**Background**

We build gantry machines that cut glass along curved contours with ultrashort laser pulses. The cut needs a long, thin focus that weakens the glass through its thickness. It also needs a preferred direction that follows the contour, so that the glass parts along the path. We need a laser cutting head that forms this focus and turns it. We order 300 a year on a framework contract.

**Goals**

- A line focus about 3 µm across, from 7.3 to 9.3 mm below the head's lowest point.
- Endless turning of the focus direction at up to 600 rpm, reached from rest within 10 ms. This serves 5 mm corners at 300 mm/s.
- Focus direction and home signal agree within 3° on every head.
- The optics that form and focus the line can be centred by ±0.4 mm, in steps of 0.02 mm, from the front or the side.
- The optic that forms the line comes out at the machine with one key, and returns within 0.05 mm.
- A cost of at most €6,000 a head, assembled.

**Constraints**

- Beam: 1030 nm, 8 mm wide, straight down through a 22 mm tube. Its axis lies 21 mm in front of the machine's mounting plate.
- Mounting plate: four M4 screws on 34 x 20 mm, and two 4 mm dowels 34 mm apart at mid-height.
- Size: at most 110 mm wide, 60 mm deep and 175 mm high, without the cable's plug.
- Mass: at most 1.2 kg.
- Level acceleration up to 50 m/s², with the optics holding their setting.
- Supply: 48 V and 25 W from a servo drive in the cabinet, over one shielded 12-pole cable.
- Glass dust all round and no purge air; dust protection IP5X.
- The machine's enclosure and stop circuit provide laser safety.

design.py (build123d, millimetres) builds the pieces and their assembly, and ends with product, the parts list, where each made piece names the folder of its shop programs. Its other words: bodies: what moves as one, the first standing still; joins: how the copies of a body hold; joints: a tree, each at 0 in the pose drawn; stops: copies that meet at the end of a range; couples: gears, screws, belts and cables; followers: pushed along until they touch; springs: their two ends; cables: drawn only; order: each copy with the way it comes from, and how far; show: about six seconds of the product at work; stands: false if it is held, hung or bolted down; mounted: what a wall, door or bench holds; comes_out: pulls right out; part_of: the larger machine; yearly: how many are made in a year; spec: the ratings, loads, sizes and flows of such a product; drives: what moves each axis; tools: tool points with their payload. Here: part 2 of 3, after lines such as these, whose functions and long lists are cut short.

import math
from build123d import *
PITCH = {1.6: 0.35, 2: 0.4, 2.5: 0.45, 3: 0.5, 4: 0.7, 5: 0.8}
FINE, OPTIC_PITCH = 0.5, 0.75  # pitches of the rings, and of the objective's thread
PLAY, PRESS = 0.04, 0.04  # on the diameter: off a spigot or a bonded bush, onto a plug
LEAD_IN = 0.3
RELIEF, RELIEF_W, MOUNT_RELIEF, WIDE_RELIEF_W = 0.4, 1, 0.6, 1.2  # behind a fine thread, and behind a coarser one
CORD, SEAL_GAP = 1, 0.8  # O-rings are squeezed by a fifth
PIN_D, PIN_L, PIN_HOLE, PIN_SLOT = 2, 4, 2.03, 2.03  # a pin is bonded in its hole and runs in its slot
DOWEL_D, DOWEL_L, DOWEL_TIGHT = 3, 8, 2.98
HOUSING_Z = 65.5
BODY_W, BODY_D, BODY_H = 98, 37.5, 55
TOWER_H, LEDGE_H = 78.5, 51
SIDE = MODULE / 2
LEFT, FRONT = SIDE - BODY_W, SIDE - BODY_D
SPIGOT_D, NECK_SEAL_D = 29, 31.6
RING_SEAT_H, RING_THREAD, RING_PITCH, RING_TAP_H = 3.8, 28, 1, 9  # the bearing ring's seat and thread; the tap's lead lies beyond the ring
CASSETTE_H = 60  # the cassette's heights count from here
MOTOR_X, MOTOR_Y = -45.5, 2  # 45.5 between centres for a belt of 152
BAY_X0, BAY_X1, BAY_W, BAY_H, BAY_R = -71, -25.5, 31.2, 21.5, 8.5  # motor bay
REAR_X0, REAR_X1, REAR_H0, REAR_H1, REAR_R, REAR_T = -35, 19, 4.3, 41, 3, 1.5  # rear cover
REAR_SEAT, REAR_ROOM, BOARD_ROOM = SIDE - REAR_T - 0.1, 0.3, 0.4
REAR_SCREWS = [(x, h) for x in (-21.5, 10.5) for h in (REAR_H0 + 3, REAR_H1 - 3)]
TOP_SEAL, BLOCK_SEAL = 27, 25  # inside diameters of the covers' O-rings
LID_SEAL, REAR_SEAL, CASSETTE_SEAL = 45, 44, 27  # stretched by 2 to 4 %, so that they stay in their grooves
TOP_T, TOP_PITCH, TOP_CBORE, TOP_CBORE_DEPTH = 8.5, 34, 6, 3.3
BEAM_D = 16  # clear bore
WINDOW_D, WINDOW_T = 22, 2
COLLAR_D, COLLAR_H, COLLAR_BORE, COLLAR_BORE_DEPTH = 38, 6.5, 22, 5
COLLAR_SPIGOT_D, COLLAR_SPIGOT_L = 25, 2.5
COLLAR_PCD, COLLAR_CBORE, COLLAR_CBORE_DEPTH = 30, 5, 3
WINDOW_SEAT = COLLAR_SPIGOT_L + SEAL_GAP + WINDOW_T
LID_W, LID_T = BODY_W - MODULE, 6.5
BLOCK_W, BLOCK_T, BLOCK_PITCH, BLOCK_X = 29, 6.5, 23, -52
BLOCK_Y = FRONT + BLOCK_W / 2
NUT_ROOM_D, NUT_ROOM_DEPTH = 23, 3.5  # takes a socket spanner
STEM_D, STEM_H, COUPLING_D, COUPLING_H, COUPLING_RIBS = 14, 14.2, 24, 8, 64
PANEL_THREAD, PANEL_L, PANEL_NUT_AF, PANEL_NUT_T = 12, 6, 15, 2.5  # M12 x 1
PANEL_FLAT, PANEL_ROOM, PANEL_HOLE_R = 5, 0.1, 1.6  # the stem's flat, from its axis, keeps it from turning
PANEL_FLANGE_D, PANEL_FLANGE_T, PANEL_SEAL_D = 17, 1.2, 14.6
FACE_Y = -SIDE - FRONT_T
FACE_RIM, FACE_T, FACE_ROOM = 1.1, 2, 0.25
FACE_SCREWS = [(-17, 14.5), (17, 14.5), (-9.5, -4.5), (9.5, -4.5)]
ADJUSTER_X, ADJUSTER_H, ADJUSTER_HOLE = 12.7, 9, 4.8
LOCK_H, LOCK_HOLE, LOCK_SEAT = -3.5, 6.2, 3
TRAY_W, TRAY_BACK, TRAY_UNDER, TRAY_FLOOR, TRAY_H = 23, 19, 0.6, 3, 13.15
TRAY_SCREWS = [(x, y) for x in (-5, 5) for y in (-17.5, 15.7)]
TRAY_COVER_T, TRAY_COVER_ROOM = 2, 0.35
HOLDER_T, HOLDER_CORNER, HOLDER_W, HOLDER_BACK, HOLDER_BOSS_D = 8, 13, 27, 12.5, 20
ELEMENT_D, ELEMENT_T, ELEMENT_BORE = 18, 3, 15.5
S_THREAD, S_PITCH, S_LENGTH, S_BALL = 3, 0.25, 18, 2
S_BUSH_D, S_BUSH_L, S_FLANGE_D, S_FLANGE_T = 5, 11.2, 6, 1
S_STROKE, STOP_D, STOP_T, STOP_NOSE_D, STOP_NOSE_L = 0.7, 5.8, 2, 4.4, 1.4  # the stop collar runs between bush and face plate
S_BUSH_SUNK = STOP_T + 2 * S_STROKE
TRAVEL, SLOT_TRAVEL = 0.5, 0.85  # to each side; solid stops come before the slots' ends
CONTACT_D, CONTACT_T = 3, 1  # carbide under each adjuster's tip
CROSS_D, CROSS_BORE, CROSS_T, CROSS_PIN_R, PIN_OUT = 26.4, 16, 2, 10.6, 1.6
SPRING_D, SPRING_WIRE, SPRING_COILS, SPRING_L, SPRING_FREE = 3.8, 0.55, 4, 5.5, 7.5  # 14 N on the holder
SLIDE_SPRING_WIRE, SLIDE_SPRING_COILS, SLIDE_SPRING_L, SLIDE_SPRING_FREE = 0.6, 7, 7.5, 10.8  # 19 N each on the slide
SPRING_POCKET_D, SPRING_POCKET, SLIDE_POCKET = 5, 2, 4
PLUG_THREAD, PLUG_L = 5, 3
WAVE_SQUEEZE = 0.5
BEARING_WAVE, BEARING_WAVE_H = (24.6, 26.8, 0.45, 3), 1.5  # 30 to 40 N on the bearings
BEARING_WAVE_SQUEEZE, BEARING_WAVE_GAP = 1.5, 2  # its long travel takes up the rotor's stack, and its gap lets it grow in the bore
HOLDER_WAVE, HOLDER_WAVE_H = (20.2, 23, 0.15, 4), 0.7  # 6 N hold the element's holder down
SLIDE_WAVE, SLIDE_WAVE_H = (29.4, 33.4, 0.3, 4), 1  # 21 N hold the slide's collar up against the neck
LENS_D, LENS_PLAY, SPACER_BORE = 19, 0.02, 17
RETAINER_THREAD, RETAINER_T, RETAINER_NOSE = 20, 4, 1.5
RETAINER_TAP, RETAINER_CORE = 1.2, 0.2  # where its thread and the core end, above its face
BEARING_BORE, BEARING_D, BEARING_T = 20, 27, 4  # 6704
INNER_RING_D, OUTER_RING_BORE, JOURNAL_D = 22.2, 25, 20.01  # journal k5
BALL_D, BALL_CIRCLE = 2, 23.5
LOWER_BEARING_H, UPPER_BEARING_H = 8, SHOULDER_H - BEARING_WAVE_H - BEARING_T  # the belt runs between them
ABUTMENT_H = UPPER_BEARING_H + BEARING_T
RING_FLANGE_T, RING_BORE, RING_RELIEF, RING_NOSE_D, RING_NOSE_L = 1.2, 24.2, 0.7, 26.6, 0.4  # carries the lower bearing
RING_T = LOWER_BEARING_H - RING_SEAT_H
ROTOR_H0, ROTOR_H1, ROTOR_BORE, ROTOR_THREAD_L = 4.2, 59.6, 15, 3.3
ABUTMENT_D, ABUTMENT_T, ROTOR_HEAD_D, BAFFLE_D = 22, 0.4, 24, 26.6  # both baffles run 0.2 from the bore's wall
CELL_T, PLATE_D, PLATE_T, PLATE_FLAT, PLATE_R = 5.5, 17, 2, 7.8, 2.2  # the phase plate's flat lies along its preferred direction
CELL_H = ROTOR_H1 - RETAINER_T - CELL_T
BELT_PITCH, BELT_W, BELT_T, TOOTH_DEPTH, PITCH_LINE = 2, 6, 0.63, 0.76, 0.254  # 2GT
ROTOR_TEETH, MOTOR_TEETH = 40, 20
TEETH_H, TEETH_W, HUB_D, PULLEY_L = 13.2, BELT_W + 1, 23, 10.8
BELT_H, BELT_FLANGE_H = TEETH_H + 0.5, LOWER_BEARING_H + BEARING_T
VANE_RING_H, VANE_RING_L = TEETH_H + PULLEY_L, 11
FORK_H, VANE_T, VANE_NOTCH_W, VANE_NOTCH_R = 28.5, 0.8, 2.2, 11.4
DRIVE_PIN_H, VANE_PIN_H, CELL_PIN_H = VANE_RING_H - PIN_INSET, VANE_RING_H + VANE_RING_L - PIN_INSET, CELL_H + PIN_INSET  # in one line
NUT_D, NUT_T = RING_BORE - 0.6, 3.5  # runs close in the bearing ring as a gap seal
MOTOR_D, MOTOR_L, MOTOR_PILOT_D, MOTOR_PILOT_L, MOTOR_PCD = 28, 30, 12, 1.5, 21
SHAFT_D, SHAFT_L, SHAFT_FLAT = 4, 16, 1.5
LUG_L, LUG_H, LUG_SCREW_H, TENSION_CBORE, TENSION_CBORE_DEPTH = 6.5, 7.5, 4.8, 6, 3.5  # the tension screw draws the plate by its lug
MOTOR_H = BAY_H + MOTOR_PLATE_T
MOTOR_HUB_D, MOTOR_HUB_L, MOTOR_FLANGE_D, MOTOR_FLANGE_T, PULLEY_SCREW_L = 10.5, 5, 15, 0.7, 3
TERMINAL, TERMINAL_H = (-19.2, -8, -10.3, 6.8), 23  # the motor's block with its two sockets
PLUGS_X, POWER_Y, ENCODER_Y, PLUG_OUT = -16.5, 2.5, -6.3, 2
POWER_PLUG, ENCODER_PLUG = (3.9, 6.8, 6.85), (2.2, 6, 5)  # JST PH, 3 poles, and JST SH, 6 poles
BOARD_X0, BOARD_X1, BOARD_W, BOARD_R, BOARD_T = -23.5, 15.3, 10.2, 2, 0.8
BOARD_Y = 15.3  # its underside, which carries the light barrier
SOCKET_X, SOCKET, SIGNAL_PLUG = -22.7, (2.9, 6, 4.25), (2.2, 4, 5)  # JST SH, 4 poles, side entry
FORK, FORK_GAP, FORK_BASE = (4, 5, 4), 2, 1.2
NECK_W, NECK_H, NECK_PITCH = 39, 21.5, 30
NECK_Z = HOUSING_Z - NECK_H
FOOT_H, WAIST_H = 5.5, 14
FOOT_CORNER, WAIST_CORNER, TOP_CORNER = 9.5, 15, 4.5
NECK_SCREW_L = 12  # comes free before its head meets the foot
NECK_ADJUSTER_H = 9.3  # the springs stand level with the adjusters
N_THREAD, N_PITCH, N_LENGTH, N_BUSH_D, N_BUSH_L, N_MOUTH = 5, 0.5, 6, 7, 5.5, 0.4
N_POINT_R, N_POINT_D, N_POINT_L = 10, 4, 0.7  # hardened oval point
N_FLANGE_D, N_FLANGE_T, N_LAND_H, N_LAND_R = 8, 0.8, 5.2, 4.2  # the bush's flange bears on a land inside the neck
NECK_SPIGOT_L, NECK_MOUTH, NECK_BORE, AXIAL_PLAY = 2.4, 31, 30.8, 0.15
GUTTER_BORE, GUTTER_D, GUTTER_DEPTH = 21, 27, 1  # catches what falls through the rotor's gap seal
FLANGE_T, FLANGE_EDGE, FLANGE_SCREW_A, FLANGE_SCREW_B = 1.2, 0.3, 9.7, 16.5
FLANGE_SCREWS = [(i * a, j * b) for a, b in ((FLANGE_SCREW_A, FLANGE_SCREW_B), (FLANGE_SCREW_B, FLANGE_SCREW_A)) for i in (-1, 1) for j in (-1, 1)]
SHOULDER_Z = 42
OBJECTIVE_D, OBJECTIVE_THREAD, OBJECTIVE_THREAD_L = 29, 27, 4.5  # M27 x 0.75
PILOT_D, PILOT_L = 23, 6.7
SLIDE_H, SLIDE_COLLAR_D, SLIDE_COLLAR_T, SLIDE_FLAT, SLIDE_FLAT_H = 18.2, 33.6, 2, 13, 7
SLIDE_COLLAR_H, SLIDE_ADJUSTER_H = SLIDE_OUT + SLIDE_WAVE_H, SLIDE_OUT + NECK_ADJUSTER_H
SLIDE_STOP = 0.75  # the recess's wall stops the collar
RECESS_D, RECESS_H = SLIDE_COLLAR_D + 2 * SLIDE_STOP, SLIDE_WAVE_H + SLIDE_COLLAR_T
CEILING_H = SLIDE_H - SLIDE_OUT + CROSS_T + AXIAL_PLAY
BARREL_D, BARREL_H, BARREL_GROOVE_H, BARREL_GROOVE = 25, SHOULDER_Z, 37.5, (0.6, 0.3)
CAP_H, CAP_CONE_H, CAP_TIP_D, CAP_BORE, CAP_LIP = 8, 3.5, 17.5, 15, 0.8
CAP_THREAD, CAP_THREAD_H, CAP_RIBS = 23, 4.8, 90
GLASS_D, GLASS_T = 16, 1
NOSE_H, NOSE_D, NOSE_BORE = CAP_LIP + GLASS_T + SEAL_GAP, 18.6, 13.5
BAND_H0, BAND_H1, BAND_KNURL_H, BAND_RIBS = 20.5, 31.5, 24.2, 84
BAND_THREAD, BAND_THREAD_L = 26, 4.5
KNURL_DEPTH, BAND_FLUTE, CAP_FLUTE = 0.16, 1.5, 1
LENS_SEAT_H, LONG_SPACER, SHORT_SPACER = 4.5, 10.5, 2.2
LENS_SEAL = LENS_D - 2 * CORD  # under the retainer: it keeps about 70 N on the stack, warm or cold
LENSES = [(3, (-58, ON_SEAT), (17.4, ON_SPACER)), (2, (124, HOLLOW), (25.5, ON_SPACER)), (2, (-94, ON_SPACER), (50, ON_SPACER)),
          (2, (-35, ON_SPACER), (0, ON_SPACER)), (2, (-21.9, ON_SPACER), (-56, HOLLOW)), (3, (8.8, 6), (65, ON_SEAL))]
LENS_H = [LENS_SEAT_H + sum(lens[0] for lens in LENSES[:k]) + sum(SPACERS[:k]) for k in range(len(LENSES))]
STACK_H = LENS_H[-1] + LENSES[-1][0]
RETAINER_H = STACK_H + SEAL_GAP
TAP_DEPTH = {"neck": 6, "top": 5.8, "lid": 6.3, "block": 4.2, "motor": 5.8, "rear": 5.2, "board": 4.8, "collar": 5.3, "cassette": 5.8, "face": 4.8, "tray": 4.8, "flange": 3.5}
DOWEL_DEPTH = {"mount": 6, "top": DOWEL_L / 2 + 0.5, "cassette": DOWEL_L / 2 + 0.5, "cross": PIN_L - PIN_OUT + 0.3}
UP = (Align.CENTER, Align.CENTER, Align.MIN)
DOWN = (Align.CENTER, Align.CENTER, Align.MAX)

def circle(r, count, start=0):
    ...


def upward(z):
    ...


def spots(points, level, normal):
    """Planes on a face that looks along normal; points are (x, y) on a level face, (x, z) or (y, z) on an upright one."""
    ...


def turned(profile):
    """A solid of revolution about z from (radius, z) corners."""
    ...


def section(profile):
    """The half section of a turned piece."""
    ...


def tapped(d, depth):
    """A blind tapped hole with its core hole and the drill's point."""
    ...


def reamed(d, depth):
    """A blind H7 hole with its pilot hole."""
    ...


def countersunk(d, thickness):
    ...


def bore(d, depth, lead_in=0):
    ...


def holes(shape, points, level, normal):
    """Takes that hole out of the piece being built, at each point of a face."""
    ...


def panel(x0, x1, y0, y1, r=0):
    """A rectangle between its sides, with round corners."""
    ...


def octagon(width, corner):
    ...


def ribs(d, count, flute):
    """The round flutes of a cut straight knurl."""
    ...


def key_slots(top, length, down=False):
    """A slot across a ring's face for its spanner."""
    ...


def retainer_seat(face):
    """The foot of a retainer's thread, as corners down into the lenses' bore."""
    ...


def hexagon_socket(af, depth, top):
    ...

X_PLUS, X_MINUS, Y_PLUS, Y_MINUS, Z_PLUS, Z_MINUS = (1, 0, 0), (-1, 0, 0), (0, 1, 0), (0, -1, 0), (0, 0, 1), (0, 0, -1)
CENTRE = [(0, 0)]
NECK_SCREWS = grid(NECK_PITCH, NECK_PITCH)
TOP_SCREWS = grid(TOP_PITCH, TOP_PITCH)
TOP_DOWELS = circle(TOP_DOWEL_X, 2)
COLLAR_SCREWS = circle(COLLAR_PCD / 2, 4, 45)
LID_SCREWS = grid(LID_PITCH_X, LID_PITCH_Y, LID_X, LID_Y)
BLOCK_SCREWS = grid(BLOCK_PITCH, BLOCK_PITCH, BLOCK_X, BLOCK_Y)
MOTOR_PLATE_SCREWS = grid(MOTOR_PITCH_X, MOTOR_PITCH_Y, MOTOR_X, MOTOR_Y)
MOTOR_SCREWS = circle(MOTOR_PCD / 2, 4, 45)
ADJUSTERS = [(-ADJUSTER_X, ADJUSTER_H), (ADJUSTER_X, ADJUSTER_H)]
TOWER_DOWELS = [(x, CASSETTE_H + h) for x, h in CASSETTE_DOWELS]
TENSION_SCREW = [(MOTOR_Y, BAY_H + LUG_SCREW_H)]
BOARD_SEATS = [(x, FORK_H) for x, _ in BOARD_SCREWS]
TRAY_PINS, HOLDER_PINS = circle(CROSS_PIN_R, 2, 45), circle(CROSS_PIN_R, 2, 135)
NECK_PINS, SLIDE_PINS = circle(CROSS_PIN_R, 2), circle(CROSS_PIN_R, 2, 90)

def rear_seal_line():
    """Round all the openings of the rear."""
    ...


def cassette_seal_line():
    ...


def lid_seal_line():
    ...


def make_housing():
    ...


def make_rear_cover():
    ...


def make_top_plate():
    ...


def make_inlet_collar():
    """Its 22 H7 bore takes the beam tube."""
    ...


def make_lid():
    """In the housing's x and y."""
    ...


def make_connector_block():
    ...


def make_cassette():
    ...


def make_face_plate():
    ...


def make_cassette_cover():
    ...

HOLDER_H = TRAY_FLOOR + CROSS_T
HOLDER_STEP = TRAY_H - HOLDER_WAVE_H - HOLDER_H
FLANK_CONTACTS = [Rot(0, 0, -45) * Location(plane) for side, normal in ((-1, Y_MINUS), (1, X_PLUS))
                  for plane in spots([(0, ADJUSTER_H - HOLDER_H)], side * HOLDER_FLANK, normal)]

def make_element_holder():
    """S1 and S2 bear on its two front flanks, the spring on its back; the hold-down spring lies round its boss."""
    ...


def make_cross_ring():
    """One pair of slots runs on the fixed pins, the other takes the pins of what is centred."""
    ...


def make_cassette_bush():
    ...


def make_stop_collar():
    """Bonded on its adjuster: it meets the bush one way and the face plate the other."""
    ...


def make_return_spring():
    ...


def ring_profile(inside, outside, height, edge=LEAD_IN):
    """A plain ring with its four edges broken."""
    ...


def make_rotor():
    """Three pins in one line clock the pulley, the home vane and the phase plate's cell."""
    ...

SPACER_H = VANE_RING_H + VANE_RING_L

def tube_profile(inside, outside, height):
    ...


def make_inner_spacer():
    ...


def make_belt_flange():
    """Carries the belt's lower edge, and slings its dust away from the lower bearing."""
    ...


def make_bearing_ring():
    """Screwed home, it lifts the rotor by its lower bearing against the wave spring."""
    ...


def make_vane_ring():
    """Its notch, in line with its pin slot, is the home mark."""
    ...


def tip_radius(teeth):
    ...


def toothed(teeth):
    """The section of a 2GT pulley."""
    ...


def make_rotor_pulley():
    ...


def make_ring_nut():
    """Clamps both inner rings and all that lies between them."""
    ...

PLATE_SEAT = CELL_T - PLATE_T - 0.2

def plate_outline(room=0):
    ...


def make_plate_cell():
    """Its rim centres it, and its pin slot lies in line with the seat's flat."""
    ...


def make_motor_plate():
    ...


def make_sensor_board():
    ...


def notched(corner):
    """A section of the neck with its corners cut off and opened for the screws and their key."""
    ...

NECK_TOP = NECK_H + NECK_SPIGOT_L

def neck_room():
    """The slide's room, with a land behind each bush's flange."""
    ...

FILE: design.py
def make_neck():
    with BuildPart() as neck:
        extrude(notched(FOOT_CORNER), amount=FOOT_H)
        extrude(upward(FOOT_H) * octagon(NECK_W, WAIST_CORNER), amount=WAIST_H - FOOT_H)
        extrude(upward(WAIST_H) * notched(TOP_CORNER), amount=NECK_H - WAIST_H)
        spigot = (SPIGOT_D - PLAY) / 2
        revolve(section([(0, NECK_H), (spigot, NECK_H), (spigot, NECK_TOP - 0.5), (spigot - 0.5, NECK_TOP), (0, NECK_TOP)]), Axis.Z)
        with Locations((0, 0, NECK_TOP - GUTTER_DEPTH)):
            add(turned(tube_profile(GUTTER_BORE, GUTTER_D, GUTTER_DEPTH)), mode=Mode.SUBTRACT)
        extrude(neck_room(), amount=CEILING_H, mode=Mode.SUBTRACT)
        for d, depth in ((RECESS_D, RECESS_H), (NECK_MOUTH, N_LAND_H), (BEAM_D, NECK_TOP)):
            Cylinder(d / 2, depth, align=UP, mode=Mode.SUBTRACT)
        for normal, d in ((X_PLUS, N_BUSH_D), (Y_MINUS, N_BUSH_D), (X_MINUS, PLUG_THREAD), (Y_PLUS, PLUG_THREAD)):  # M5 for the springs' plugs
            with Locations(*spots([(0, NECK_ADJUSTER_H)], sum(normal) * NECK_W / 2, normal)):
                Cylinder(d / 2, NECK_W / 4, align=DOWN, mode=Mode.SUBTRACT)
        holes(reamed(PIN_HOLE, DOWEL_DEPTH["cross"]), NECK_PINS, CEILING_H, Z_MINUS)
        holes(tapped(1.6, TAP_DEPTH["flange"]), FLANGE_SCREWS, 0, Z_MINUS)
    return neck.part


def neck_bush_profile():
    a, r, flange, land = N_THREAD / 2, (N_BUSH_D - PLAY) / 2, N_FLANGE_D / 2, N_FLANGE_T - N_BUSH_L
    return [(a, -N_MOUTH), (a + N_MOUTH, 0), (r - LEAD_IN / 2, 0), (r, -LEAD_IN), (r, land), (flange, land), (flange, -N_BUSH_L), (a, -N_BUSH_L)]


def make_neck_bush():
    with BuildPart() as bush:
        revolve(section(neck_bush_profile()), Axis.Z)
    return bush.part


def make_flange():
    with BuildPart() as flange:
        extrude(notched(FOOT_CORNER), amount=FLANGE_T)
        fillet(flange.faces().sort_by(Axis.Z)[0].edges(), FLANGE_EDGE)
        Hole(NECK_BORE / 2)
        holes(countersunk(1.6, FLANGE_T), FLANGE_SCREWS, 0, Z_MINUS)
    return flange.part


def slide_profile():
    r, collar, thread = OBJECTIVE_D / 2, SLIDE_COLLAR_D / 2, OBJECTIVE_THREAD / 2
    seal, top = OBJECTIVE_THREAD_L + SEAL_GAP, SLIDE_COLLAR_H + SLIDE_COLLAR_T
    return [(thread, 0), (r, 0), (r, SLIDE_COLLAR_H), (collar, SLIDE_COLLAR_H), (collar, top), (r, top), (r, SLIDE_H - LEAD_IN), (r - LEAD_IN, SLIDE_H),
            (BEAM_D / 2, SLIDE_H), (BEAM_D / 2, PILOT_L + 0.2), (PILOT_D / 2, PILOT_L + 0.2), (PILOT_D / 2, seal), (thread, seal)]


def make_centring_slide():
    with BuildPart() as slide:
        revolve(section(slide_profile()), Axis.Z)
        with BuildSketch(upward(SLIDE_FLAT_H)):  # flats for the adjusters and the springs
            Circle(OBJECTIVE_D)
            Rectangle(2 * SLIDE_FLAT, 2 * SLIDE_FLAT, mode=Mode.SUBTRACT)
        extrude(amount=SLIDE_H - SLIDE_FLAT_H, mode=Mode.SUBTRACT)
        holes(reamed(PIN_HOLE, DOWEL_DEPTH["cross"]), SLIDE_PINS, SLIDE_H, Z_PLUS)
        for normal in (X_MINUS, Y_PLUS):
            holes(bore(SPRING_POCKET_D, SLIDE_POCKET), [(0, SLIDE_ADJUSTER_H)], sum(normal) * SLIDE_FLAT, normal)
        for normal in (X_PLUS, Y_MINUS):
            holes(bore(CONTACT_D + 0.05, CONTACT_T), [(0, SLIDE_ADJUSTER_H)], sum(normal) * SLIDE_FLAT, normal)
    return slide.part


def make_slide_spring():
    with BuildPart() as spring:
        Cylinder(SPRING_D / 2, SLIDE_SPRING_L, align=UP)
        Hole(SPRING_D / 2 - SLIDE_SPRING_WIRE)
    return spring.part


# ---------------------------------------------------------------- Objective
def barrel_profile():
    r, cap, band, wide, mount = BARREL_D / 2, CAP_THREAD / 2, BAND_THREAD / 2, OBJECTIVE_D / 2, OBJECTIVE_THREAD / 2
    band_start, seal, top = BAND_H1 - BAND_THREAD_L, BARREL_H + OBJECTIVE_THREAD_L, BARREL_H + PILOT_L
    pilot, lens = (PILOT_D - PLAY) / 2, LENS_D / 2
    low, high = BARREL_GROOVE_H - BARREL_GROOVE[0] / 2, BARREL_GROOVE_H + BARREL_GROOVE[0] / 2
    outside = [(NOSE_BORE / 2, NOSE_H), (NOSE_D / 2, NOSE_H), (cap, CAP_THREAD_H), (cap, CAP_H - RELIEF_W), (cap - RELIEF, CAP_H - RELIEF_W), (cap - RELIEF, CAP_H), (r - LEAD_IN, CAP_H), (r, CAP_H + LEAD_IN),
               (r, band_start), (band, band_start + band - r), (band, BAND_H1 - RELIEF_W), (band - RELIEF, BAND_H1 - RELIEF_W), (band - RELIEF, BAND_H1), (wide, BAND_H1),
               (wide, low), (wide - BARREL_GROOVE[1], low), (wide - BARREL_GROOVE[1], high), (wide, high),
               (wide, BARREL_H - LEAD_IN), (wide - LEAD_IN, BARREL_H), (mount - MOUNT_RELIEF, BARREL_H), (mount - MOUNT_RELIEF, BARREL_H + WIDE_RELIEF_W), (mount, BARREL_H + WIDE_RELIEF_W),
               (mount, seal - 0.5), (mount - 0.5, seal), (pilot, seal), (pilot, top - LEAD_IN), (pilot - LEAD_IN, top)]
    way_in, thread_top = RETAINER_THREAD / 2 + 0.15, RETAINER_H + RETAINER_T
    inside = [(way_in, top), (way_in, thread_top + 0.15), (RETAINER_THREAD / 2, thread_top), *retainer_seat(RETAINER_H), (lens, LENS_SEAT_H), (NOSE_BORE / 2, LENS_SEAT_H)]
    return outside + inside


def make_barrel():
    with BuildPart() as barrel:
        revolve(section(barrel_profile()), Axis.Z)
    return barrel.part


def band_profile():
    r, a, length = OBJECTIVE_D / 2, (BARREL_D + 0.1) / 2, BAND_H1 - BAND_H0
    return [(a, 0), (a + 0.3, 0), (r - 0.8, 1.2), (r - 0.5, 1.2), (r, 2), (r, length), (BAND_THREAD / 2, length), (BAND_THREAD / 2, length - BAND_THREAD_L - 1), (a, length - BAND_THREAD_L - 1)]


def make_grip_band():
    with BuildPart() as band:
        revolve(section(band_profile()), Axis.Z)
        extrude(upward(BAND_KNURL_H - BAND_H0) * ribs(OBJECTIVE_D, BAND_RIBS, BAND_FLUTE), amount=BAND_H1 - BAND_KNURL_H, mode=Mode.SUBTRACT)
    return band.part


def cap_profile():
    r, glass, core = BARREL_D / 2, GLASS_D / 2 + 0.05, (CAP_THREAD - FINE) / 2
    return [(CAP_BORE / 2, 0), (CAP_TIP_D / 2, 0), (r, CAP_CONE_H), (r, CAP_H - LEAD_IN), (r - LEAD_IN, CAP_H), (CAP_THREAD / 2, CAP_H), (CAP_THREAD / 2, CAP_THREAD_H - 0.2),
            (core, CAP_THREAD_H - 0.2), (core, CAP_CONE_H + 0.2), (NOSE_D / 2 + 0.5, NOSE_H - 0.3), (glass, NOSE_H - 0.3), (glass, CAP_LIP), (CAP_BORE / 2, CAP_LIP)]


def make_end_cap():
    with BuildPart() as cap:
        revolve(section(cap_profile()), Axis.Z)
        extrude(upward(CAP_CONE_H - KNURL_DEPTH) * ribs(BARREL_D, CAP_RIBS, CAP_FLUTE), amount=CAP_H, mode=Mode.SUBTRACT)
    return cap.part


def lens_spacer_profile(length):
    return tube_profile(SPACER_BORE, LENS_D - 0.1, length)


def make_short_spacer():
    with BuildPart() as spacer:
        revolve(section(lens_spacer_profile(SHORT_SPACER)), Axis.Z)
    return spacer.part


def make_long_spacer():
    with BuildPart() as spacer:
        revolve(section(lens_spacer_profile(LONG_SPACER)), Axis.Z)
    return spacer.part


def retainer_profile():
    a, nose, r = SPACER_BORE / 2, (LENS_D - 0.1) / 2, RETAINER_THREAD / 2
    return [(a, 0), (nose, 0), (nose, RETAINER_NOSE), (r - LEAD_IN, RETAINER_NOSE), (r, RETAINER_NOSE + LEAD_IN), (r, RETAINER_T - LEAD_IN), (r - LEAD_IN, RETAINER_T), (a, RETAINER_T)]


def make_lens_retainer():
    with BuildPart() as retainer:
        revolve(section(retainer_profile()), Axis.Z)
        key_slots(RETAINER_T, RETAINER_THREAD)
    return retainer.part


# ---------------------------------------------------------------- Bought parts
def sag(radius, r):
    return radius - math.copysign(math.sqrt(radius ** 2 - r ** 2), radius) if radius else 0


def make_lens(rim, lower, upper):
    """The origin is level with its lower seat."""
    edge = (LENS_D - LENS_PLAY) / 2
    with BuildPart() as lens:
        with BuildSketch(Plane.XZ):
            with BuildLine():
                vertices, corners = [], []
                for z, outward, (radius, seat) in ((0, -1, lower), (rim, 1, upper)):
                    vertex = z + sag(radius, seat)
                    if radius * outward > 0:
                        corner = (edge, vertex - sag(radius, edge))
                        TangentArc((0, vertex), corner, tangent=(1, 0))
                    elif radius:
                        corner = (edge, z)
                        TangentArc((0, vertex), (seat, z), tangent=(1, 0))
                        Line((seat, z), corner)
                    else:
                        corner = (edge, z)
                        Line((0, z), corner)
                    vertices.append((0, vertex))
                    corners.append(corner)
                Line(*vertices)
                Line(*corners)
            make_face()
        revolve(axis=Axis.Z)
    return lens.part


def make_phase_plate():
    with BuildPart() as plate:
        extrude(plate_outline(), amount=PLATE_T)
    return plate.part


def make_disc(d, thickness):
    with BuildPart() as disc:
        Cylinder(d / 2, thickness, align=UP)
    return disc.part


def make_o_ring(inside):
    with BuildPart() as ring:
        Torus((inside + CORD) / 2, CORD / 2)
    return ring.part


def make_laid_o_ring(line):
    """An O-ring as it lies in a groove that is not round."""
    path = line.wire()
    with BuildPart() as ring:
        with BuildSketch(Plane(path @ 0, z_dir=path % 0)):
            Circle(CORD / 2)
        sweep(path=path)
    return ring.part


def shank(d, length):
    """The tip of a screw, as corners of its half section."""
    edge = 0.12 * d
    return [(d / 2, edge - length), (d / 2 - edge, -length), (0, -length)]


def make_cap_screw(d, length, head_d, head_h, af):
    with BuildPart() as screw:
        revolve(section([(0, head_h), (head_d / 2 - 0.1 * head_h, head_h), (head_d / 2, 0.9 * head_h), (head_d / 2, 0), (d / 2, 0), *shank(d, length)]), Axis.Z)
        hexagon_socket(af, 0.55 * head_h, head_h)
    return screw.part


def make_countersunk_screw(d, length, head_d, af):
    with BuildPart() as screw:
        revolve(section([(0, 0), (head_d / 2, 0), (d / 2, (d - head_d) / 2), *shank(d, length)]), Axis.Z)
        hexagon_socket(af, 0.44 * d, 0)
    return screw.part


def make_pan_screw(d, length):
    with BuildPart() as screw:
        revolve(section([(0, 0.8 * d), (0.6 * d, 0.8 * d), (d, 0.36 * d), (d, 0), (d / 2, 0), *shank(d, length)]), Axis.Z)
        with Locations((0, 0, 0.8 * d)), PolarLocations(0, 2, angular_range=180):
            Box(d, 0.25 * d, 0.45 * d, align=DOWN, mode=Mode.SUBTRACT)
    return screw.part


def make_set_screw(d, length):
    with BuildPart() as screw:
        revolve(section([(0, 0), (d / 2, 0), *shank(d, length)]), Axis.Z)
        hexagon_socket(d / 2, 0.39 * length, 0)
    return screw.part


def make_dowel(d, length):
    with BuildPart() as pin:
        Cylinder(d / 2, length, align=UP)
        chamfer(pin.edges().filter_by(GeomType.CIRCLE), d / 10)
    return pin.part


def make_adjuster(d, length, ball):
    """A fine screw with a hardened ball in its tip; the origin is the tip."""
    with BuildPart() as screw:
        start = 0.7 * ball
        revolve(section([(0, start), (d / 2 - 0.3, start), (d / 2, start + 0.3), (d / 2, length - 0.2), (d / 2 - 0.2, length), (0, length)]), Axis.Z)
        with Locations((0, 0, ball / 2)):
            Sphere(ball / 2)
        hexagon_socket(d / 2, 2, length)
    return screw.part


def make_objective_adjuster():
    """A fine screw with an oval point; the origin is the tip."""
    r, point = N_THREAD / 2, (N_POINT_D / 2, sag(N_POINT_R, N_POINT_D / 2))
    with BuildPart() as screw:
        with BuildSketch(Plane.XZ):
            with BuildLine():
                TangentArc((0, 0), point, tangent=(1, 0))
                Polyline(point, (r, N_POINT_L), (r, N_LENGTH - 0.2), (r - 0.2, N_LENGTH), (0, N_LENGTH), (0, 0))
            make_face()
        revolve(axis=Axis.Z)
        hexagon_socket(r, 2, N_LENGTH)
    return screw.part


def make_inner_ring():
    with BuildPart() as ring:
        revolve(section(ring_profile(BEARING_BORE, INNER_RING_D, BEARING_T, 0.15)), Axis.Z)
        with Locations((0, 0, BEARING_T / 2)):  # raceway
            Torus(BALL_CIRCLE / 2, (BALL_D + PLAY) / 2, mode=Mode.SUBTRACT)
    return ring.part


def make_outer_ring():
    """With the balls and the two seals."""
    a, b, r = INNER_RING_D / 2 + 0.05, OUTER_RING_BORE / 2, BEARING_D / 2
    with BuildPart() as ring:
        revolve(section([(a, 0.3), (b, 0.3), (b, 0), (r - 0.2, 0), (r, 0.2), (r, BEARING_T - 0.2), (r - 0.2, BEARING_T), (b, BEARING_T), (b, BEARING_T - 0.3), (a, BEARING_T - 0.3)]), Axis.Z)
        with Locations((0, 0, BEARING_T / 2)):
            Torus(BALL_CIRCLE / 2, BALL_D / 2)
    return ring.part


def make_wave_spring(sizes, fitted, gap=0):
    """WAVE_SQUEEZE higher than it is fitted; the origin is on its lower seat."""
    inside, outside, thickness, waves = sizes
    swing, count = (fitted + WAVE_SQUEEZE - thickness) / 2, 12 * waves
    rims = [Edge.make_spline([Vector(x, y, swing * (1 + math.cos(k * math.pi / 6)) - WAVE_SQUEEZE / 2) for k, (x, y) in enumerate(circle(d / 2, count))], periodic=True)
            for d in (inside, outside)]
    with BuildPart() as spring:
        add(Solid.extrude(Face.make_surface_from_curves(*rims), (0, 0, thickness)))
        if gap:  # in a trough
            with Locations((-outside / 2, 0, 0)):
                Box(outside / 2, gap, 2 * fitted, mode=Mode.SUBTRACT)
    return spring.part


def make_motor():
    """Stator, case and encoder, with keyed sockets for both; the origin is on the mounting face."""
    with BuildPart() as motor:
        Cylinder(MOTOR_D / 2, MOTOR_L, align=UP)
        chamfer(motor.edges().filter_by(GeomType.CIRCLE), 0.5)
        Cylinder((MOTOR_PILOT_D - PLAY) / 2, MOTOR_PILOT_L, align=DOWN)
        extrude(upward(TERMINAL_H) * panel(*TERMINAL), amount=-POWER_PLUG[2])
        for y, plug in ((POWER_Y, POWER_PLUG), (ENCODER_Y, ENCODER_PLUG)):
            with Locations((PLUGS_X, y, TERMINAL_H)):
                Box(*plug[:2], plug[2] - PLUG_OUT, align=DOWN, mode=Mode.SUBTRACT)
        holes(bore(SHAFT_D + 0.06, MOTOR_L - 4), CENTRE, -MOTOR_PILOT_L, Z_MINUS)
        holes(bore(2.5, 4), MOTOR_SCREWS, 0, Z_MINUS)
        with Locations((0, 0, 3)):  # room of the magnet rotor
            Cylinder(7.25, 14, align=UP, mode=Mode.SUBTRACT)
    return motor.part


def make_motor_shaft():
    with BuildPart() as shaft:
        with Locations((0, 0, -SHAFT_L)):
            Cylinder(SHAFT_D / 2, SHAFT_L + MOTOR_L - 6, align=UP)
        with Locations((0, 0, 3.05)):
            Cylinder(7, 13.9, align=UP)
        with Locations((SHAFT_FLAT, 0, -SHAFT_L)):
            Box(SHAFT_D, SHAFT_D, MOTOR_HUB_L, align=(Align.MIN, Align.CENTER, Align.MIN), mode=Mode.SUBTRACT)
    return shaft.part

def make_motor_pulley():
    """Its slim hub leads into the belt's loop; the origin is at the lower end of the teeth."""
    with BuildPart() as pulley:
        Cylinder(MOTOR_HUB_D / 2, MOTOR_HUB_L, align=DOWN)
        chamfer(pulley.edges().sort_by(Axis.Z)[0], 0.8)
        extrude(toothed(MOTOR_TEETH), amount=TEETH_W)
        with Locations((0, 0, TEETH_W)):
            Cylinder(MOTOR_FLANGE_D / 2, MOTOR_FLANGE_T, align=UP)
        Hole((SHAFT_D + 0.02) / 2)
        holes(bore(3, MOTOR_HUB_D / 2), [(0, -MOTOR_HUB_L / 2)], MOTOR_HUB_D / 2, X_PLUS)
    return pulley.part


def belt_loop(outset):
    """The line round both pulleys, outset from their tips."""
    big, small = tip_radius(ROTOR_TEETH) + outset, tip_radius(MOTOR_TEETH) + outset
    motor = Vector(MOTOR_X, MOTOR_Y)
    along, wrap = motor.normalized(), math.degrees(math.acos((big - small) / motor.length))
    a, b = along.rotate(Axis.Z, wrap), along.rotate(Axis.Z, -wrap)
    with BuildSketch() as loop:
        with BuildLine():
            ThreePointArc(a * big, along * -big, b * big)
            Line(b * big, motor + b * small)
            ThreePointArc(motor + b * small, motor + along * small, motor + a * small)
            Line(motor + a * small, a * big)
        make_face()
    return loop.sketch


def make_belt():
    """Its back; the teeth lie in the pulleys' gaps"""
    with BuildPart() as belt:
        extrude(belt_loop(BELT_T), amount=BELT_W)
        extrude(belt_loop(0), amount=BELT_W, mode=Mode.SUBTRACT)
    return belt.part


def make_connector():
    """12 poles, with its knurled coupling ring; the origin is on the panel."""
    top, r = STEM_H + COUPLING_H, COUPLING_D / 2
    with BuildPart() as connector:
        revolve(section([(0, -PANEL_L), (PANEL_THREAD / 2, -PANEL_L), (PANEL_THREAD / 2, 0), (PANEL_FLANGE_D / 2, 0), (PANEL_FLANGE_D / 2, PANEL_FLANGE_T),
                         (STEM_D / 2, PANEL_FLANGE_T), (STEM_D / 2, STEM_H), (r - 0.8, STEM_H), (r, STEM_H + 0.8),
                         (r, top - 0.8), (r - 0.8, top), (r - 2.5, top), (r - 2.5, STEM_H + 2), (STEM_D / 2, STEM_H + 2), (STEM_D / 2, top - 2), (0, top - 2)]), Axis.Z)
        extrude(upward(-SEAL_GAP) * panel(-STEM_D, STEM_D, PANEL_FLAT, STEM_D), amount=-PANEL_L, mode=Mode.SUBTRACT)
        extrude(upward(STEM_H) * ribs(COUPLING_D, COUPLING_RIBS, BAND_FLUTE), amount=COUPLING_H, mode=Mode.SUBTRACT)
        holes(bore(1.2, 4), circle(4.6, 9) + circle(1.7, 3), top - 2, Z_PLUS)  # contacts
        holes(bore(2, 4), [(0, STEM_D / 2)], top - 2, Z_PLUS)  # keyway
    return connector.part


def make_panel_nut():
    with BuildPart() as nut:
        with BuildSketch():
            RegularPolygon(PANEL_NUT_AF / 2, 6, major_radius=False)
            Circle(PANEL_THREAD / 2, mode=Mode.SUBTRACT)
        extrude(amount=-PANEL_NUT_T)
    return nut.part


def make_light_barrier():
    with BuildPart() as fork:
        Box(*FORK, align=UP)
        with Locations((0, 0, FORK_BASE)):
            Box(FORK[0], FORK_GAP, FORK[2], align=UP, mode=Mode.SUBTRACT)
    return fork.part


def make_socket():
    with BuildPart() as socket:
        Box(*SOCKET, align=UP)
        with Locations((0, 0, SOCKET[2])):
            Box(*SIGNAL_PLUG[:2], SIGNAL_PLUG[2] - PLUG_OUT, align=DOWN, mode=Mode.SUBTRACT)
    return socket.part


def make_plug(size):
    """size is the section of the end in the socket, and the whole length; the origin is at the socket's mouth."""
    with BuildPart() as plug:
        with Locations((0, 0, PLUG_OUT)):
            Box(size[0] + PRESS, size[1] + PRESS, size[2], align=DOWN)
            Box(size[0] + 0.6, size[1] + 1, PLUG_OUT, align=DOWN)
    return plug.part


# ---------------------------------------------------------------- Places
TOWER_Z = HOUSING_Z + TOWER_H
TOP_Z = TOWER_Z + TOP_T
LID_Z = HOUSING_Z + BODY_H
BLOCK_Z = LID_Z + LID_T
PANEL_Z = BLOCK_Z + BLOCK_T
CASSETTE_Z = HOUSING_Z + CASSETTE_H
ELEMENT_Z = CASSETTE_Z + ADJUSTER_H
MOTOR_Z = HOUSING_Z + MOTOR_H
CELL_Z = HOUSING_Z + CELL_H
ADJUSTER_Z = NECK_Z + NECK_ADJUSTER_H
CROSS_Z = SHOULDER_Z + SLIDE_H
S_TIP_Y = S_BALL / 2 - ADJUSTER_X
SPRING_SEAT = SLIDE_FLAT - SLIDE_POCKET
SOCKET_Y = BOARD_Y + BOARD_T + SOCKET[0] / 2


def at(z, x=0, y=0):
    return Location((x, y, z))


def on(points, level, normal, z=0):
    """Places on a face, as for spots, raised by z."""
    return [at(z) * Location(plane) for plane in spots(points, level, normal)]


def upright(y, z):
    """A flat piece drawn in x and z, with its underside at y and its top toward the front."""
    return Location((0, y, z), (90, 0, 0))


if __name__ == "__main__":
    m25x8, m25x10, m25x12 = (make_cap_screw(2.5, length, 4.5, 2.5, 2) for length in (8, 10, 12))
    m3x8, m3x10, m3x12 = (make_cap_screw(3, length, 5.5, 3, 2.5) for length in (8, 10, 12))
    neck_screw = make_cap_screw(4, NECK_SCREW_L, 7, 2.8, 2.5)
    m16x4, m2x6, m25x6 = make_countersunk_screw(1.6, 4, 3, 1.1), make_countersunk_screw(2, 6, 4.5, 1.3), make_countersunk_screw(2.5, 6, 5.6, 1.5)
    board_screw, spring_plug = make_pan_screw(2, 5), make_set_screw(PLUG_THREAD, PLUG_L)
    pin, dowel = make_dowel(PIN_D, PIN_L), make_dowel(DOWEL_D, DOWEL_L)
    cross_ring, slide_spring, retainer, short_spacer = make_cross_ring(), make_slide_spring(), make_lens_retainer(), make_short_spacer()
    cassette_bush, neck_bush, stop_collar, contact = make_cassette_bush(), make_neck_bush(), make_stop_collar(), make_disc(CONTACT_D, CONTACT_T)
    element_adjuster, objective_adjuster = make_adjuster(S_THREAD, S_LENGTH, S_BALL), make_objective_adjuster()
    inner_ring, outer_ring = make_inner_ring(), make_outer_ring()
    on_board = Location((0, BOARD_Y, HOUSING_Z + FORK_H), (-90, 0, 0))
    socket_mouth = Location(Plane((SOCKET_X, SOCKET_Y, HOUSING_Z + FORK_H), x_dir=Y_PLUS, z_dir=X_MINUS))

    assembly = Compound(children=[
        at(HOUSING_Z) * make_housing(),  # Housing-1
        upright(REAR_SEAT - SEAL_GAP / 2, HOUSING_Z) * make_laid_o_ring(rear_seal_line()),  # Rear seal-1
        upright(REAR_SEAT + REAR_T, HOUSING_Z) * make_rear_cover(),  # Rear cover-1
        *[place * m2x6 for place in on(REAR_SCREWS, REAR_SEAT + REAR_T, Y_PLUS, HOUSING_Z)],  # Rear cover screw
        *[at(TOWER_Z - DOWEL_L / 2, x, y) * dowel for x, y in TOP_DOWELS],  # Top dowel
        at(TOWER_Z - SEAL_GAP / 2) * make_o_ring(TOP_SEAL),  # Top seal-1
        at(TOWER_Z) * make_top_plate(),  # Top plate-1
        *[place * m3x10 for place in on(TOP_SCREWS, TOP_Z - TOP_CBORE_DEPTH, Z_PLUS)],  # Top plate screw
        at(TOP_Z - WINDOW_SEAT) * make_disc(WINDOW_D, WINDOW_T),  # Inlet window-1
        at(TOP_Z - COLLAR_SPIGOT_L - SEAL_GAP / 2) * make_o_ring(WINDOW_D - 2 * CORD),  # Window seal-1
        at(TOP_Z) * make_inlet_collar(),  # Inlet collar-1
        *[place * m25x8 for place in on(COLLAR_SCREWS, TOP_Z + COLLAR_H - COLLAR_CBORE_DEPTH, Z_PLUS)],  # Collar screw
        at(LID_Z + SEAL_GAP / 2) * make_laid_o_ring(lid_seal_line()),  # Lid seal-1
        at(LID_Z) * make_lid(),  # Lid-1
        *[place * m25x12 for place in on(LID_SCREWS, BLOCK_Z, Z_PLUS)],  # Lid screw
        at(BLOCK_Z - SEAL_GAP / 2, BLOCK_X, BLOCK_Y) * make_o_ring(BLOCK_SEAL),  # Block seal-1
        at(BLOCK_Z, BLOCK_X, BLOCK_Y) * make_connector_block(),  # Connector block-1
        *[place * m25x10 for place in on(BLOCK_SCREWS, PANEL_Z, Z_PLUS)],  # Block screw
        at(PANEL_Z - SEAL_GAP / 2, BLOCK_X, BLOCK_Y) * make_o_ring(PANEL_THREAD),  # Connector seal-1
        at(PANEL_Z, BLOCK_X, BLOCK_Y) * make_connector(),  # Connector-1
        at(BLOCK_Z + NUT_ROOM_DEPTH, BLOCK_X, BLOCK_Y) * make_panel_nut(),  # Panel nut-1

        *[place * dowel for place in on(TOWER_DOWELS, DOWEL_DEPTH["cassette"] - SIDE, Y_MINUS, HOUSING_Z)],  # Cassette dowel
        upright(SEAL_GAP / 2 - SIDE, HOUSING_Z) * make_laid_o_ring(cassette_seal_line()),  # Cassette seal-1
        at(CASSETTE_Z) * make_cassette(),  # Cassette-1
        upright(FACE_Y + FACE_T, CASSETTE_Z) * make_face_plate(),  # Face plate-1
        *[place * m2x6 for place in on(FACE_SCREWS, FACE_Y, Y_MINUS, CASSETTE_Z)],  # Face plate screw
        *[place * m3x8 for place in on([(0, LOCK_H)], -SIDE - LOCK_SEAT, Y_MINUS, CASSETTE_Z)],  # Cassette screw
        *[place * cassette_bush for place in on(ADJUSTERS, FACE_Y + FACE_T + S_BUSH_SUNK, Y_MINUS, CASSETTE_Z)],  # Cassette bush
        *[place * element_adjuster for place in on(ADJUSTERS, S_TIP_Y, Y_MINUS, CASSETTE_Z)],  # Element adjuster
        *[place * stop_collar for place in on(ADJUSTERS, FACE_Y + FACE_T + S_STROKE, Y_MINUS, CASSETTE_Z)],  # Stop collar
        *[at(CASSETTE_Z + TRAY_FLOOR + PIN_OUT - PIN_L, x, y) * pin for x, y in TRAY_PINS],  # Tray pin
        Location((0, 0, CASSETTE_Z + TRAY_FLOOR), (0, 0, 45)) * cross_ring,  # Cross ring-1
        at(CASSETTE_Z + HOLDER_H) * make_element_holder(),  # Element holder-1
        *[at(CASSETTE_Z + HOLDER_H - PIN_OUT, x, y) * pin for x, y in HOLDER_PINS],  # Holder pin
        *[at(CASSETTE_Z + HOLDER_H) * place * at(-CONTACT_T) * contact for place in FLANK_CONTACTS],  # Contact pad
        at(CASSETTE_Z + HOLDER_H + HOLDER_T - ELEMENT_T - 0.2) * make_disc(ELEMENT_D, ELEMENT_T),  # Diffractive element-1
        at(CASSETTE_Z + HOLDER_H + HOLDER_STEP) * make_wave_spring(HOLDER_WAVE, HOLDER_WAVE_H),  # Hold-down spring-1
        on([(0, ELEMENT_Z)], HOLDER_BACK - SPRING_POCKET, Y_PLUS)[0] * make_return_spring(),  # Return spring-1
        *[place * spring_plug for place in on([(0, ELEMENT_Z)], TRAY_BACK, Y_PLUS)],  # Spring plug
        at(CASSETTE_Z + TRAY_H) * make_cassette_cover(),  # Cassette cover-1
        *[place * m2x6 for place in on(TRAY_SCREWS, CASSETTE_Z + TRAY_H + TRAY_COVER_T, Z_PLUS)],  # Cassette cover screw

        at(HOUSING_Z) * make_rotor(),  # Rotor-1
        *[at(HOUSING_Z + h) * inner_ring for h in (UPPER_BEARING_H, LOWER_BEARING_H)],  # Bearing inner ring
        *[at(HOUSING_Z + h) * outer_ring for h in (UPPER_BEARING_H, LOWER_BEARING_H)],  # Bearing outer ring
        at(HOUSING_Z + ABUTMENT_H) * make_wave_spring(BEARING_WAVE, BEARING_WAVE_H, BEARING_WAVE_GAP),  # Wave spring-1
        at(HOUSING_Z + RING_SEAT_H) * make_bearing_ring(),  # Bearing ring-1
        at(HOUSING_Z + SPACER_H) * make_inner_spacer(),  # Inner spacer-1
        *[place * pin for place in on([(0, VANE_PIN_H)], ROTOR_BORE / 2, Y_PLUS, HOUSING_Z)],  # Vane pin
        at(HOUSING_Z + VANE_RING_H) * make_vane_ring(),  # Vane ring-1
        *[place * pin for place in on([(0, DRIVE_PIN_H)], ROTOR_BORE / 2, Y_PLUS, HOUSING_Z)],  # Drive pin
        at(HOUSING_Z + TEETH_H) * make_rotor_pulley(),  # Rotor pulley-1
        at(HOUSING_Z + BELT_FLANGE_H) * make_belt_flange(),  # Belt flange-1
        at(HOUSING_Z + LOWER_BEARING_H - NUT_T) * make_ring_nut(),  # Ring nut-1
        *[place * pin for place in on([(0, CELL_PIN_H)], ROTOR_HEAD_D / 2 - PIN_L - 0.1, Y_PLUS, HOUSING_Z)],  # Cell pin
        at(CELL_Z) * make_plate_cell(),  # Plate cell-1
        at(CELL_Z + PLATE_SEAT) * make_phase_plate(),  # Phase plate-1
        at(CELL_Z + CELL_T) * retainer,  # Lens retainer-1

        at(HOUSING_Z + BAY_H, MOTOR_X, MOTOR_Y) * make_motor_plate(),  # Motor plate-1
        *[place * m25x8 for place in on(MOTOR_PLATE_SCREWS, MOTOR_Z, Z_PLUS)],  # Motor plate screw
        *[place * m3x12 for place in on(TENSION_SCREW, LEFT + TENSION_CBORE_DEPTH, X_MINUS, HOUSING_Z)],  # Tension screw
        at(MOTOR_Z, MOTOR_X, MOTOR_Y) * make_motor(),  # Motor-1
        at(MOTOR_Z, MOTOR_X, MOTOR_Y) * make_motor_shaft(),  # Motor shaft-1
        *[at(0, MOTOR_X, MOTOR_Y) * place * m25x6 for place in on(MOTOR_SCREWS, BAY_H, Z_MINUS, HOUSING_Z)],  # Motor screw
        at(HOUSING_Z + TEETH_H, MOTOR_X, MOTOR_Y) * make_motor_pulley(),  # Motor pulley-1
        on([(MOTOR_Y, TEETH_H - MOTOR_HUB_L / 2)], MOTOR_X + SHAFT_FLAT + PULLEY_SCREW_L, X_PLUS, HOUSING_Z)[0] * make_set_screw(3, PULLEY_SCREW_L),  # Pulley screw-1
        at(HOUSING_Z + BELT_H) * make_belt(),  # Belt-1
        at(MOTOR_Z + TERMINAL_H, MOTOR_X + PLUGS_X, MOTOR_Y + POWER_Y) * make_plug(POWER_PLUG),  # Motor plug-1
        at(MOTOR_Z + TERMINAL_H, MOTOR_X + PLUGS_X, MOTOR_Y + ENCODER_Y) * make_plug(ENCODER_PLUG),  # Encoder plug-1

        on_board * make_sensor_board(),  # Sensor board-1
        *[place * board_screw for place in on(BOARD_SEATS, BOARD_Y + BOARD_T, Y_PLUS, HOUSING_Z)],  # Board screw
        on_board * Rot(180, 0, 0) * make_light_barrier(),  # Light barrier-1
        socket_mouth * at(-SOCKET[2]) * make_socket(),  # Signal socket-1
        socket_mouth * make_plug(SIGNAL_PLUG),  # Signal plug-1

        at(NECK_Z) * make_neck(),  # Neck-1
        *[place * neck_screw for place in on(NECK_SCREWS, NECK_Z + WAIST_H, Z_MINUS)],  # Neck screw
        at(HOUSING_Z + SEAL_GAP / 2) * make_o_ring(SPIGOT_D),  # Neck seal-1
        *[on([(0, ADJUSTER_Z)], sum(n) * NECK_W / 2, n)[0] * neck_bush for n in (X_PLUS, Y_MINUS)],  # Neck bush
        *[on([(0, ADJUSTER_Z)], sum(n) * SLIDE_FLAT, n)[0] * objective_adjuster for n in (X_PLUS, Y_MINUS)],  # Objective adjuster
        *[on([(0, ADJUSTER_Z)], sum(n) * SPRING_SEAT, n)[0] * slide_spring for n in (X_MINUS, Y_PLUS)],  # Slide spring
        *[on([(0, ADJUSTER_Z)], sum(n) * NECK_W / 2, n)[0] * spring_plug for n in (X_MINUS, Y_PLUS)],  # Spring plug
        *[at(NECK_Z + CEILING_H - PIN_OUT, x, y) * pin for x, y in NECK_PINS],  # Neck pin
        at(CROSS_Z) * cross_ring,  # Cross ring-2
        at(SHOULDER_Z) * make_centring_slide(),  # Centring slide-1
        *[at(CROSS_Z + PIN_OUT - PIN_L, x, y) * pin for x, y in SLIDE_PINS],  # Slide pin
        *[on([(0, ADJUSTER_Z)], sum(n) * (SLIDE_FLAT - CONTACT_T), n)[0] * contact for n in (X_PLUS, Y_MINUS)],  # Contact pad
        at(NECK_Z) * make_wave_spring(SLIDE_WAVE, SLIDE_WAVE_H),  # Collar spring-1
        at(NECK_Z - FLANGE_T) * make_flange(),  # Flange-1
        *[place * m16x4 for place in on(FLANGE_SCREWS, NECK_Z - FLANGE_T, Z_MINUS)],  # Flange screw

        at(0) * make_barrel(),  # Barrel-1
        at(SHOULDER_Z + OBJECTIVE_THREAD_L + SEAL_GAP / 2) * make_o_ring(PILOT_D),  # Objective seal-1
        at(BAND_H0) * make_grip_band(),  # Grip band-1
        at(LENS_H[0]) * make_lens(*LENSES[0]),  # Front lens-1
        at(LENS_H[1]) * make_lens(*LENSES[1]),  # Second lens-1
        at(LENS_H[2]) * make_lens(*LENSES[2]),  # Third lens-1
        at(LENS_H[3]) * make_lens(*LENSES[3]),  # Fourth lens-1
        at(LENS_H[4]) * make_lens(*LENSES[4]),  # Fifth lens-1
        at(LENS_H[5]) * make_lens(*LENSES[5]),  # Rear lens-1
        *[at(h - SHORT_SPACER) * short_spacer for h in LENS_H[1:5]],  # Short spacer
        at(LENS_H[5] - LONG_SPACER) * make_long_spacer(),  # Long spacer-1
        at(STACK_H + SEAL_GAP / 2) * make_o_ring(LENS_SEAL),  # Lens seal-1
        at(RETAINER_H) * retainer,  # Lens retainer-2
        at(CAP_LIP) * make_disc(GLASS_D, GLASS_T),  # Cover glass-1
        at(NOSE_H - SEAL_GAP / 2) * make_o_ring(GLASS_D - 2 * CORD),  # Glass seal-1
        at(0) * make_end_cap(),  # End cap-1
    ])


# ---------------------------------------------------------------- Product
def made(folder, material, finish, threads=None):
    return {"folder": folder, "material": material, "finish": finish, **({"threads": threads} if threads else {})}


def thread(male, d, pitch, z0, z1, x=0, y=0):
    return {"male": male, "d": d, "pitch": pitch, "from": [x, y, z0], "to": [x, y, z1]}


def optic(name, grams):
    return {"bought": name, "material": "glass", "finish": "clear", "grams": grams}


def seal(inside):
    return {"bought": f"ORING {inside:g}x{CORD}", "material": "rubber FKM"}


def laid_seal(inside):
    return {"bought": f"O-ring {inside:g} x {CORD}, FKM 70, drawn as it lies in its groove", "material": "rubber FKM", "finish": "black rubber", "grams": round(inside / 220, 2)}


def wave_spring(sizes, fitted, newtons, grams, squeeze=WAVE_SQUEEZE, gap=0):
    name = "wave spring washer {:g} x {:g} x {:g}, {} waves".format(*sizes) + (f", gap {gap:g}" if gap else "") + f", {fitted + squeeze:g} high free, {newtons} N at {fitted:g}"
    return {"bought": name, "material": "spring steel", "finish": "steel", "grams": grams, "flexible": True}


def copies(name, *numbers):
    return [f"{name}-{k}" for k in (numbers if len(numbers) > 1 else range(1, numbers[0] + 1))]


def put(names, way=None, travel=None):
    names = [names] if isinstance(names, str) else names
    return {"put": names, **({"from": list(way), "travel": travel} if way else {})}


def steer(name, *moves):
    """Put in by several moves, each a way and a travel, from its place outward."""
    return {"put": [name], "path": [[travel * c for c in way] for way, travel in moves]}


ALU, SHEET, STAINLESS, BRASS = "aluminium 6061-T6", "aluminium 5052-H32", "stainless steel 303", "brass C360"
GREY, DARK, BLACK = "#8c8e9a anodised aluminium", "#5f616c anodised aluminium", "#26262c anodised aluminium"
MOTOR = "brushless servo motor 28 x 30, 48 V 25 W, 27 mNm rated, 80 mNm peak, absolute encoder of 4096 steps, 5 V, BiSS-C on RS-422"
BEARING = "ball bearing 6704 2RZ C3 20x27x4, low-outgassing grease"
CONNECTOR = "shielded panel connector, 12 poles, 60 V 3 A, with coupling ring, flatted stem and M12x1 nut"
LENS_NAMES = ["Front lens", "Second lens", "Third lens", "Fourth lens", "Fifth lens", "Rear lens"]
S_TURNS = round(360 * S_STROKE / S_PITCH)
N_TURNS, N_IN, N_OUT = (360 * stroke / N_PITCH for stroke in (TRAVEL, SLIDE_STOP, N_LENGTH - 1))

pieces = {
    "Housing": made("housing", ALU, GREY, [thread(False, RING_THREAD, RING_PITCH, RING_SEAT_H, RING_TAP_H)]),
    "Rear cover": made("rear_cover", SHEET, GREY),
    "Top plate": made("top_plate", ALU, DARK),
    "Inlet collar": made("inlet_collar", ALU, BLACK),
    "Lid": made("lid", ALU, GREY),
    "Connector block": made("connector_block", ALU, GREY),
    "Cassette": made("cassette", ALU, "#4a4c57 anodised aluminium"),
    "Face plate": made("face_plate", SHEET, "#e4e4e6 anodised aluminium"),
    "Cassette cover": made("cassette_cover", SHEET, BLACK),
    "Element holder": made("element_holder", ALU, BLACK),
    "Cross ring": made("cross_ring", "phosphor bronze", "bronze"),
    "Cassette bush": made("cassette_bush", BRASS, "brass", [thread(False, S_THREAD, S_PITCH, 0, -S_BUSH_L)]),
    "Stop collar": made("stop_collar", BRASS, "brass", [thread(False, S_THREAD, S_PITCH, STOP_NOSE_L, -STOP_T)]),
    "Neck bush": made("neck_bush", BRASS, "brass", [thread(False, N_THREAD, N_PITCH, 0, -N_BUSH_L)]),
    "Return spring": made("return_spring", "spring steel", "steel"),
    "Slide spring": made("slide_spring", "spring steel", "steel"),
    "Rotor": made("rotor", STAINLESS, "stainless steel", [
        thread(True, BEARING_BORE, FINE, ROTOR_H0, ROTOR_H0 + ROTOR_THREAD_L), thread(False, RETAINER_THREAD, FINE, ROTOR_H1, CELL_H + CELL_T + RETAINER_TAP)]),
    "Inner spacer": made("inner_spacer", STAINLESS, "stainless steel"),
    "Belt flange": made("belt_flange", STAINLESS, "stainless steel"),
    "Bearing ring": made("bearing_ring", BRASS, "brass", [thread(True, RING_THREAD, RING_PITCH, RELIEF_W, RING_T - RING_NOSE_L)]),
    "Vane ring": made("vane_ring", ALU, BLACK),
    "Rotor pulley": made("rotor_pulley", ALU, "aluminium"),
    "Ring nut": made("ring_nut", BRASS, "brass", [thread(False, BEARING_BORE, FINE, 0, NUT_T)]),
    "Plate cell": made("plate_cell", ALU, BLACK),
    "Motor plate": made("motor_plate", ALU, "aluminium"),
    "Sensor board": made("sensor_board", "FR4", "green plastic"),
    "Neck": made("neck", ALU, "#45454e anodised aluminium"),
    "Flange": made("flange", "stainless steel 304", "stainless steel"),
    "Centring slide": made("centring_slide", STAINLESS, "blackened steel", [thread(False, OBJECTIVE_THREAD, OPTIC_PITCH, 0, OBJECTIVE_THREAD_L)]),
    "Barrel": made("barrel", STAINLESS, "stainless steel", [
        thread(True, OBJECTIVE_THREAD, OPTIC_PITCH, BARREL_H + WIDE_RELIEF_W, BARREL_H + OBJECTIVE_THREAD_L), thread(True, BAND_THREAD, FINE, BAND_H1 - BAND_THREAD_L, BAND_H1 - RELIEF_W),
        thread(True, CAP_THREAD, FINE, CAP_THREAD_H, CAP_H - RELIEF_W), thread(False, RETAINER_THREAD, FINE, RETAINER_H + RETAINER_T, RETAINER_H + RETAINER_TAP)]),
    "Grip band": made("grip_band", STAINLESS, "stainless steel", [thread(False, BAND_THREAD, FINE, BAND_H1 - BAND_H0, BAND_H1 - BAND_H0 - BAND_THREAD_L)]),
    "End cap": made("end_cap", STAINLESS, "stainless steel", [thread(False, CAP_THREAD, FINE, CAP_H, CAP_THREAD_H - 0.2)]),
    "Short spacer": made("short_spacer", ALU, BLACK),
    "Long spacer": made("long_spacer", ALU, BLACK),

    "Lens retainer": made("lens_retainer", ALU, BLACK, [thread(True, RETAINER_THREAD, FINE, RETAINER_NOSE, RETAINER_T)]),

    **{name: optic(f"fused silica lens 19, radii {lower[0]:g} and {upper[0]:g}, coated for 1030 nm, 0.5 J/cm2 at 1 ps", 1.6) for name, (_, lower, upper) in zip(LENS_NAMES, LENSES)},
    "Inlet window": optic("fused silica window 22 x 2, coated for 1030 nm", 1.7),
    "Cover glass": optic("fused silica cover glass 16 x 1, coated for 1030 nm", 0.4),
    "Diffractive element": optic("diffractive beam shaper 18 x 3: diverging axicon of 1.8 degrees with a lens of f 76, fused silica, 1030 nm", 1.7),
    "Phase plate": optic("diffractive phase plate 17 x 2 for a focus with a preferred direction, with a flat along it, fused silica, 1030 nm", 1),
    "Contact pad": {"bought": "tungsten carbide contact pad 3 x 1, lapped", "material": "steel", "finish": "steel"},
    "Window seal": seal(WINDOW_D - 2 * CORD), "Neck seal": seal(SPIGOT_D), "Objective seal": seal(PILOT_D), "Glass seal": seal(GLASS_D - 2 * CORD),
    "Lens seal": seal(LENS_SEAL), "Top seal": seal(TOP_SEAL), "Block seal": seal(BLOCK_SEAL), "Connector seal": seal(PANEL_THREAD),
    "Lid seal": laid_seal(LID_SEAL), "Rear seal": laid_seal(REAR_SEAL), "Cassette seal": laid_seal(CASSETTE_SEAL),
    "Motor": {"bought": MOTOR, "finish": "black paint", "grams": 70, "threads": [thread(False, 2.5, PITCH[2.5], 0, 4, x, y) for x, y in MOTOR_SCREWS]},
    "Motor shaft": {"bought": MOTOR, "finish": "steel", "material": "steel", "grams": 18},
    "Motor pulley": {"bought": "timing pulley 2GT, 20 teeth, for a 6 mm belt, bore 4, one flange", "material": "aluminium", "finish": "aluminium", "grams": 3,
                     "threads": [{"male": False, "d": 3, "pitch": PITCH[3], "from": [MOTOR_HUB_D / 2, 0, -MOTOR_HUB_L / 2], "to": [SHAFT_D / 2, 0, -MOTOR_HUB_L / 2]}]},
    "Belt": {"bought": "toothed belt 152-2GT-6, polyurethane with aramid cords", "material": "rubber", "finish": "black rubber", "grams": 1.2},
    "Bearing inner ring": {"bought": BEARING, "material": "steel", "finish": "steel", "grams": 2.2},
